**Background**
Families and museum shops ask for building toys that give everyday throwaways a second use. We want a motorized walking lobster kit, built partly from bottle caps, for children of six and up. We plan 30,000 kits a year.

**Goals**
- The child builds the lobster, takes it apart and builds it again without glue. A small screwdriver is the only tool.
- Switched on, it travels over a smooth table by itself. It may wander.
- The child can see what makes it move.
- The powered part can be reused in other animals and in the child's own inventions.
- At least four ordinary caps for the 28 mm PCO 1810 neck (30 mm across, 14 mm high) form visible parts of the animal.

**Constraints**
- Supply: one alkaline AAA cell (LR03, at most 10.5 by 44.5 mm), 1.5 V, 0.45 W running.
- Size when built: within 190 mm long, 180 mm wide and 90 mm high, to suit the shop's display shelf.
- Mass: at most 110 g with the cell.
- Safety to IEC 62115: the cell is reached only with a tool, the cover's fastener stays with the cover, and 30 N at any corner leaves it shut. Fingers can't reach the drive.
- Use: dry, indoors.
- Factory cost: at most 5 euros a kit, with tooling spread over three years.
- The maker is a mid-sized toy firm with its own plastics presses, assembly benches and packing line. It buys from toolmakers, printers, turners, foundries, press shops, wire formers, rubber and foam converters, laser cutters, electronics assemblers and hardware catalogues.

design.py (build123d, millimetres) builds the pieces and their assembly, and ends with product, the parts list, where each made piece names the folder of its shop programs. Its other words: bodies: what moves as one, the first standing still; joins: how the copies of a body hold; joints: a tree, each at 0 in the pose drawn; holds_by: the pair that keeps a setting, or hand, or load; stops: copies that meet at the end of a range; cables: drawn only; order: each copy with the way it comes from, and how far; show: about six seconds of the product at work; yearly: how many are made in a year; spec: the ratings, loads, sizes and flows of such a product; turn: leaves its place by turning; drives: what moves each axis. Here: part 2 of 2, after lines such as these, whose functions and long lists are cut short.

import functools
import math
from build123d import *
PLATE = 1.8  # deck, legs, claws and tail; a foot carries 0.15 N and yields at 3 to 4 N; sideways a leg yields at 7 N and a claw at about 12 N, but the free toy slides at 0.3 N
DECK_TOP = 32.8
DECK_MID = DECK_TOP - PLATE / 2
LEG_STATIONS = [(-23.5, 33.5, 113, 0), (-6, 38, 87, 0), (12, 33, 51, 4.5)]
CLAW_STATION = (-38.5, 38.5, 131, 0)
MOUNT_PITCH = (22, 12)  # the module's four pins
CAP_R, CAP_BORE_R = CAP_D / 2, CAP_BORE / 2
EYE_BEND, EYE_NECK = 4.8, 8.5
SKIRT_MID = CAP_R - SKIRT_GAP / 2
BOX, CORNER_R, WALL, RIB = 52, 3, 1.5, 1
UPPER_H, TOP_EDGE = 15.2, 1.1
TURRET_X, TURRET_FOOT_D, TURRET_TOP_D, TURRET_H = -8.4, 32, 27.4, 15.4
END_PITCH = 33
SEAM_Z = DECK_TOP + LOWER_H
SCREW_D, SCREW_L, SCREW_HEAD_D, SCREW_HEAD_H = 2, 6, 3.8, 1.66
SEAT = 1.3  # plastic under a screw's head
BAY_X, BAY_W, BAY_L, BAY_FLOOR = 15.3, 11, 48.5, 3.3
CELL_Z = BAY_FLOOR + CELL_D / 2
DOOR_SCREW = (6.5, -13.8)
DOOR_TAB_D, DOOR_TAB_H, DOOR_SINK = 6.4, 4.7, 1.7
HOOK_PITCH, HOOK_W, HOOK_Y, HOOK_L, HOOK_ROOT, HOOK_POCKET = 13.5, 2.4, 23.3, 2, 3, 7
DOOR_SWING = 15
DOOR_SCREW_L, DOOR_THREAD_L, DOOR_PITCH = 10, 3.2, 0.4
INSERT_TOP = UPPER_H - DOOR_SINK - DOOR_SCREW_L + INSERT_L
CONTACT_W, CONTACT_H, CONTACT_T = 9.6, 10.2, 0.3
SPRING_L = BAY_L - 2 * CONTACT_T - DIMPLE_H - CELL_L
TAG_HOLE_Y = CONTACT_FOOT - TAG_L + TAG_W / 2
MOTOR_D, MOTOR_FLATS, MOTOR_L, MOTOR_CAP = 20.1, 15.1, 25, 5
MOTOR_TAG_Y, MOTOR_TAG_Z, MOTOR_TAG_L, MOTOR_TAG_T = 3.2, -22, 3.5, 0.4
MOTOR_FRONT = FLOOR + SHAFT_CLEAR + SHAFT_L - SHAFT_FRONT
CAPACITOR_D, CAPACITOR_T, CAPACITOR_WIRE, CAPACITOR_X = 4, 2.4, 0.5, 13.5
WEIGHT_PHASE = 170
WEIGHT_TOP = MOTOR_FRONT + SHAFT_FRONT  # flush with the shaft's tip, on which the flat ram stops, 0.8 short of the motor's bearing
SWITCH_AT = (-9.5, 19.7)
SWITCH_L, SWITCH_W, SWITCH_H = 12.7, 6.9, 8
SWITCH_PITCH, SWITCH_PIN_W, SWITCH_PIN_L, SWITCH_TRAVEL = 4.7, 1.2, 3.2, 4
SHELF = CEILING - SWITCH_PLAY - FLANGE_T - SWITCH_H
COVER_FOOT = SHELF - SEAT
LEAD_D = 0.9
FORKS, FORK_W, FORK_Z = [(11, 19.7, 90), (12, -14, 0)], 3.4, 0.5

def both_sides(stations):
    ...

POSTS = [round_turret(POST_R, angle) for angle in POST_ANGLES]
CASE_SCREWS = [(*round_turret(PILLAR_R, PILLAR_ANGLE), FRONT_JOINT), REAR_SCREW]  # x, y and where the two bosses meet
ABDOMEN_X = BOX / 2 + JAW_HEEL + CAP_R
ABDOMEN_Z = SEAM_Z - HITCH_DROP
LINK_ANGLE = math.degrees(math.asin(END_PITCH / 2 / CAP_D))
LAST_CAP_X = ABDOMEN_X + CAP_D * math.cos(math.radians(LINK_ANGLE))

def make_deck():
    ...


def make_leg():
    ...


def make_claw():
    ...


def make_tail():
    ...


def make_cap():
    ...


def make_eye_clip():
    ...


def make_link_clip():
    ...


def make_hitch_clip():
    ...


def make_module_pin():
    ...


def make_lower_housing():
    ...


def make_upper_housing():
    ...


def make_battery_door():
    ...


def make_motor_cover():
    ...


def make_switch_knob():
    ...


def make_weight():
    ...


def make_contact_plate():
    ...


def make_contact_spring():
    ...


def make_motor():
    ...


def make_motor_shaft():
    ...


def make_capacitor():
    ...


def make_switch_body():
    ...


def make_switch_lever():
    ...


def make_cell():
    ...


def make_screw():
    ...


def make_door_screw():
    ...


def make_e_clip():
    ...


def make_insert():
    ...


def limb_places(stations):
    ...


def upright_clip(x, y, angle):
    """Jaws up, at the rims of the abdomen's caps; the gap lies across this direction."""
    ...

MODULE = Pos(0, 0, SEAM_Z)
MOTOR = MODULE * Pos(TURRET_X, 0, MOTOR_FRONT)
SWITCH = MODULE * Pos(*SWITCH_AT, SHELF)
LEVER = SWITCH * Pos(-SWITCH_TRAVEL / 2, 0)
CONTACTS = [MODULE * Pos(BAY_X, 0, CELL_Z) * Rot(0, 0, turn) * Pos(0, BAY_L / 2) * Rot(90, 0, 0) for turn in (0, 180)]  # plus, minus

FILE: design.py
if __name__ == "__main__":
    leg, claw, cap, screw, plate = make_leg(), make_claw(), make_cap(), make_screw(), make_contact_plate()
    eye_clip, hitch_clip, link_clip, pin = make_eye_clip(), make_hitch_clip(), make_link_clip(), make_module_pin()
    rows = (-END_PITCH / 2, END_PITCH / 2)
    assembly = Compound(children=[
        Pos(0, 0, DECK_MID) * make_deck(),  # Deck-1
        *[place * leg for place in limb_places(LEG_STATIONS)],  # Leg
        *[place * claw for place in limb_places([CLAW_STATION])],  # Claw
        MODULE * make_lower_housing(),  # Lower housing-1
        MODULE * make_upper_housing(),  # Upper housing-1
        MODULE * make_battery_door(),  # Battery door-1
        MODULE * make_motor_cover(),  # Motor cover-1
        MOTOR * make_motor(),  # Motor-1
        MOTOR * make_motor_shaft(),  # Motor shaft-1
        MODULE * Pos(TURRET_X, 0, WEIGHT_TOP) * Rot(0, 0, WEIGHT_PHASE) * make_weight(),  # Weight-1
        MOTOR * Pos(CAPACITOR_X, 0, MOTOR_TAG_Z) * make_capacitor(),  # Capacitor-1
        SWITCH * make_switch_body(),  # Switch body-1
        LEVER * make_switch_lever(),  # Switch lever-1
        LEVER * Pos(0, 0, SWITCH_H) * make_switch_knob(),  # Switch knob-1
        *[place * plate for place in CONTACTS],  # Contact plate
        CONTACTS[1] * Pos(0, 0, CONTACT_T) * make_contact_spring(),  # Contact spring-1
        CONTACTS[1] * Pos(0, 0, CONTACT_T + SPRING_L) * make_cell(),  # Cell-1
        *[MODULE * Pos(x, y, COVER_FOOT) * Rot(180, 0, 0) * screw for x, y in POSTS],  # Screw
        *[MODULE * Pos(x, y, joint - SEAT) * Rot(180, 0, 0) * screw for x, y, joint in CASE_SCREWS],  # Screw
        MODULE * Pos(*DOOR_SCREW, UPPER_H - DOOR_SINK) * make_door_screw(),  # Door screw-1
        MODULE * Pos(*DOOR_SCREW, UPPER_H - DOOR_SINK - DOOR_SCREW_L + DOOR_THREAD_L) * make_e_clip(),  # E-clip-1
        MODULE * Pos(*DOOR_SCREW, INSERT_TOP) * make_insert(),  # Insert-1
        *[Pos(0, 0, DECK_TOP - PLATE) * place * Rot(0, -90, 0) * pin for place in GridLocations(*MOUNT_PITCH, 2, 2)],  # Module pin
        *[Pos(-BOX / 2 - EYE_NECK, y, SEAM_Z) * Rot(90, 180, 0) * eye_clip for y in rows],  # Eye clip
        *[Pos(-BOX / 2 - EYE_NECK, y, SEAM_Z + SKIRT_MID) * Rot(0, -90, 0) * cap for y in rows],  # Bottle cap
        *[upright_clip(ABDOMEN_X - SKIRT_MID, y, 180) * hitch_clip for y in rows],  # Hitch clip
        *[Pos(x, y, ABDOMEN_Z) * cap for x, y in ((ABDOMEN_X, rows[0]), (ABDOMEN_X, rows[1]), (LAST_CAP_X, 0))],  # Bottle cap
        *[upright_clip((ABDOMEN_X + LAST_CAP_X) / 2, y / 2, -math.copysign(LINK_ANGLE, y)) * link_clip for y in rows],  # Link clip
        upright_clip(LAST_CAP_X + CAP_R, 0, 0) * link_clip,  # Link clip-3
        Pos(LAST_CAP_X, 0, ABDOMEN_Z) * make_tail(),  # Tail fan-1
    ])

RED, WHITE = "#b81f2b plastic", "white plastic"
SMOKE = "#34373c clear"  # the module is moulded in a transparent grade of ABS
MOTOR_UNIT = "small brushed DC motor 130, 1.5 V to 3 V, 12000 rpm at 3 V, solder tags"
SWITCH_UNIT = "slide switch SPDT, 12.7 x 6.9, 4 mm travel, lever 4, 3 A"
BELOW = (0, 0, -1)


def made(name, material, finish, **more):
    return {name: {"folder": name.lower().replace(" ", "_"), "material": material, "finish": finish, **more}}


def put(copy, way=(0, 0, 1), travel=45):
    return {"put": [copy], "from": list(way), "travel": travel}


def lead(finish, *points):
    """A wire through points of the module."""
    steps = [Vector(b) - Vector(a) for a, b in zip(points, points[1:])]
    ways = [(a / a.length**2 + b / b.length**2).normalized() for a, b in zip([steps[0], *steps], [*steps, steps[-1]])]
    return {"d": LEAD_D, "finish": finish, "through": [["body", [x, y, z + SEAM_Z], list(way)] for (x, y, z), way in zip(points, ways)]}


def through_fork(x, y, angle):
    """Toward the motor."""
    return [(x + along * math.sin(math.radians(angle)), y - along * math.cos(math.radians(angle)), FORK_Z) for along in (1.2, -1.2)]


def motor_tag(side):
    return TURRET_X + MOTOR_FLATS / 2 + MOTOR_TAG_L - 1.5, side * (MOTOR_TAG_Y + MOTOR_TAG_T / 2), MOTOR_FRONT + MOTOR_TAG_Z


TAG_FACE, TAG_Z, PIN_Z = BAY_L / 2 - CONTACT_T, CELL_Z + TAG_HOLE_Y, SHELF - SWITCH_PIN_L

product = {
    "name": "Vibrating bottle-cap lobster",
    "yearly": 30000,
    "pieces": {
        **made("Deck", "ABS", RED), **made("Leg", "ABS", RED), **made("Claw", "ABS", RED), **made("Tail fan", "ABS", RED),
        **made("Eye clip", "acetal (POM)", WHITE, flexible=True), **made("Hitch clip", "acetal (POM)", WHITE, flexible=True), **made("Link clip", "acetal (POM)", WHITE, flexible=True),
        **made("Module pin", "acetal (POM)", WHITE, flexible=True),
        **made("Lower housing", "ABS", SMOKE), **made("Upper housing", "ABS", SMOKE), **made("Battery door", "ABS", SMOKE), **made("Motor cover", "ABS", SMOKE),
        **made("Switch knob", "ABS", "dark grey plastic"),
        **made("Weight", "zinc", "zinc"),
        **made("Contact plate", "steel DC01", "nickel", flexible=True),  # only its two barbs bend, and bite into the keepers
        **made("Contact spring", "spring steel", "nickel"),
        "Motor": {"bought": MOTOR_UNIT, "material": "steel", "finish": "zinc steel", "grams": 16.6},
        "Motor shaft": {"bought": MOTOR_UNIT, "material": "steel", "finish": "steel", "grams": 0.27},
        "Switch body": {"bought": SWITCH_UNIT, "material": "zinc steel", "finish": "zinc steel", "grams": 1.54},
        "Switch lever": {"bought": SWITCH_UNIT, "material": "pom", "finish": "black plastic", "grams": 0.04},
        "Capacitor": {"bought": "ceramic disc capacitor 100 nF 50 V", "material": "ceramic", "finish": "#c98a3a plastic", "grams": 0.15},
        "Cell": {"bought": "CELL AAA", "grams": 11},
        "Screw": {"bought": "TAPPING 2x6"},
        "Door screw": {"bought": "captive pan-head screw M2 x 10, thread 3.2, grooved for an E-clip", "material": "steel", "finish": "zinc steel", "grams": 0.3,
                       "threads": [{"male": True, "d": SCREW_D, "pitch": DOOR_PITCH, "from": [0, 0, DOOR_THREAD_L - DOOR_SCREW_L], "to": [0, 0, -DOOR_SCREW_L]}]},
        "E-clip": {"bought": "DIN6799 1.5"},
        "Insert": {"bought": "INSERT M2x3"},
        "Bottle cap": {"bought": "bottle cap 28 mm PCO 1810, ribbed, without tamper band", "material": "PP", "finish": WHITE, "grams": 2},
    },
    "bodies": {"body": ["Deck-1"], "rotor": ["Motor shaft-1", "Weight-1"], "slider": ["Switch lever-1", "Switch knob-1"]},
    "joins": [
        # Every snap has ramps both ways, for the kit is taken apart again. The module's pins clamp the deck under their heads.
        *[[f"Leg-{k}", "Deck-1", "snap"] for k in range(1, 7)],
        *[[f"Claw-{k}", "Deck-1", "snap"] for k in (1, 2)],
        *[[f"Module pin-{k}", "Lower housing-1", "snap"] for k in range(1, 5)],
        ["Motor-1", "Lower housing-1", "press"], ["Motor cover-1", "Motor-1", "press"],
        ["Weight-1", "Motor shaft-1", "press"],
        ["Insert-1", "Upper housing-1", "press"],
        ["Capacitor-1", "Motor-1", "solder"],
        ["Contact spring-1", "Contact plate-2", "solder"],
        *[[f"{clip} clip-{k}", "Upper housing-1", "snap"] for clip in ("Eye", "Hitch") for k in (1, 2)],
        *[[f"Eye clip-{k}", f"Bottle cap-{k}", "snap"] for k in (1, 2)],
        *[[f"{clip} clip-{k}", f"Bottle cap-{k + 2}", "snap"] for clip in ("Hitch", "Link") for k in (1, 2)],
        *[[f"Link clip-{k}", "Bottle cap-5", "snap"] for k in (1, 2, 3)],
        ["Link clip-3", "Tail fan-1", "snap"],
    ],
    "joints": [
        {"name": "shaker", "type": "hinge", "on": "body", "moves": "rotor", "at": list(MOTOR.position), "axis": [0, 0, 1]},
        {"name": "switch", "type": "slide", "on": "body", "moves": "slider", "at": list((LEVER * Pos(0, 0, SWITCH_H)).position), "axis": [1, 0, 0], "range": [0, SWITCH_TRAVEL],
         "holds_by": ["Switch lever-1", "Switch body-1"]},
    ],
    "stops": [{"joint": "switch", "at": end, "between": ["Switch lever-1", "Switch body-1"]} for end in (0, SWITCH_TRAVEL)],
    # On 1.5 V the motor gives 0.3 mN m at 4,500 rpm and stalls at 1.6 mN m; the weight sits on its shaft, 1 : 1.
    "drives": [{"joint": "shaker", "by": ["Motor-1", "Motor shaft-1"], "rated": 0.0003, "peak": 0.0016, "speed": 27000}],
    # The one rail: an alkaline AAA cell, 1.5 V, 0.3 A running and 1 A for the instant of the start. It has no fuse: the weight is shut in, so nothing can stall the motor.
    # Cell plus, far contact plate, red lead, slide switch (3 A, the only stop), second red lead, motor with 100 nF across its tags,
    # black lead, near contact plate, spring, cell minus. There is no board, brake or sensor.
    # Every electric part sits in the upper housing, so no lead crosses the seam: the three leads (28 AWG, 1.4 A) are soldered while it lies on its back with all six tags open.
    "cables": [
        lead("red plastic", (BAY_X, TAG_FACE, TAG_Z), (15, 21.7, -0.1), (13.9, 20.2, 0.3), *through_fork(*FORKS[0]), (2, SWITCH_AT[1], FORK_Z), (SWITCH_AT[0] + SWITCH_PITCH, SWITCH_AT[1], PIN_Z)),
        lead("red plastic", (*SWITCH_AT, PIN_Z), (-7.5, 17, 0.3), (-2, 14, -1), (2.5, 10, -2.8), (2.9, 6.3, -4), motor_tag(1)),
        lead("black plastic", (BAY_X, -TAG_FACE, TAG_Z), (14.7, -21, 0.3), (12.6, -17.8, FORK_Z), *through_fork(*FORKS[1]), (10, -9.3, -1), (5, -7, -3.6), motor_tag(-1)),
    ],
    "order": [
        {"put": ["Deck-1"]},
        *[{"put": [f"{name}-{k}"], "from": [math.cos(math.radians(station[2])), math.sin(math.radians(station[2])), 0], "travel": 25}
          for name, stations in (("Leg", LEG_STATIONS), ("Claw", [CLAW_STATION])) for k, station in enumerate(both_sides(stations), 1)],
        # The weight is pressed on while the shaft's rear end stands on an anvil, so that no bearing takes the force.
        {"group": "motor", "steps": [{"put": ["Motor-1", "Motor shaft-1"]}, put("Capacitor-1", (1, 0, 0), 10), put("Motor cover-1"), put("Weight-1")]},
        {"group": "minus contact", "steps": [{"put": ["Contact plate-2"]}, put("Contact spring-1", (0, 1, 0), 10)]},
        {"group": "door", "steps": [{"put": ["Battery door-1"]}, put("Door screw-1", travel=15), put("E-clip-1", (-1, 0, 0), 10)]},
        {"group": "module", "steps": [
            {"put": ["Upper housing-1"]}, put("Insert-1"), put("Contact plate-1"), put("@minus contact"),
            put("Switch knob-1", BELOW), {"put": ["Switch body-1", "Switch lever-1"], "from": list(BELOW), "travel": 30},
            put("@motor", BELOW), put("Screw-1", BELOW), put("Screw-2", BELOW),
            put("Lower housing-1", BELOW), put("Screw-3", BELOW), put("Screw-4", BELOW),
            put("Cell-1"),  # it goes in slanting, flat end first against the spring
            # The door is hooked in and swung down flat, while its screw rides up on the insert; then the screw is driven.
            {"put": ["@door"], "turn": {"at": [BAY_X, HOOK_Y, SEAM_Z + UPPER_H], "axis": [-1, 0, 0], "angle": DOOR_SWING}, "path": [[0, -1.6, 0.4], [0, 0, 30]]}]},
        put("@module"),
        *[put(f"Module pin-{k}", BELOW, 20) for k in range(1, 5)],
        *[put(f"{name}-{k}", (-1, 0, 0), 20) for name in ("Eye clip", "Bottle cap") for k in (1, 2)],
        *[put(f"Hitch clip-{k}", (1, 0, 0), 20) for k in (1, 2)],
        # The abdomen's caps lie side by side on their closed faces, so that each link clip is pushed over both of its skirts at once.
        {"group": "abdomen", "steps": [
            {"put": ["Bottle cap-5"]}, put("Bottle cap-3", (-1, 0, 0), 20), put("Link clip-1", BELOW, 20), put("Bottle cap-4", (-1, 0, 0), 20), put("Link clip-2", BELOW, 20),
            put("Tail fan-1", (1, 0, 0), 20), put("Link clip-3", BELOW, 20)]},
        put("@abdomen"),
    ],
    "show": [{"move": {"switch": SWITCH_TRAVEL}, "seconds": 0.6}, {"move": {"shaker": 2880}, "seconds": 4.8, "steady": True}, {"move": {"switch": 0}, "seconds": 0.6}],
    "spec": {"size": [170, 160, 76.5], "grams": 82, "volts": 1.5, "watts": 0.45},
}
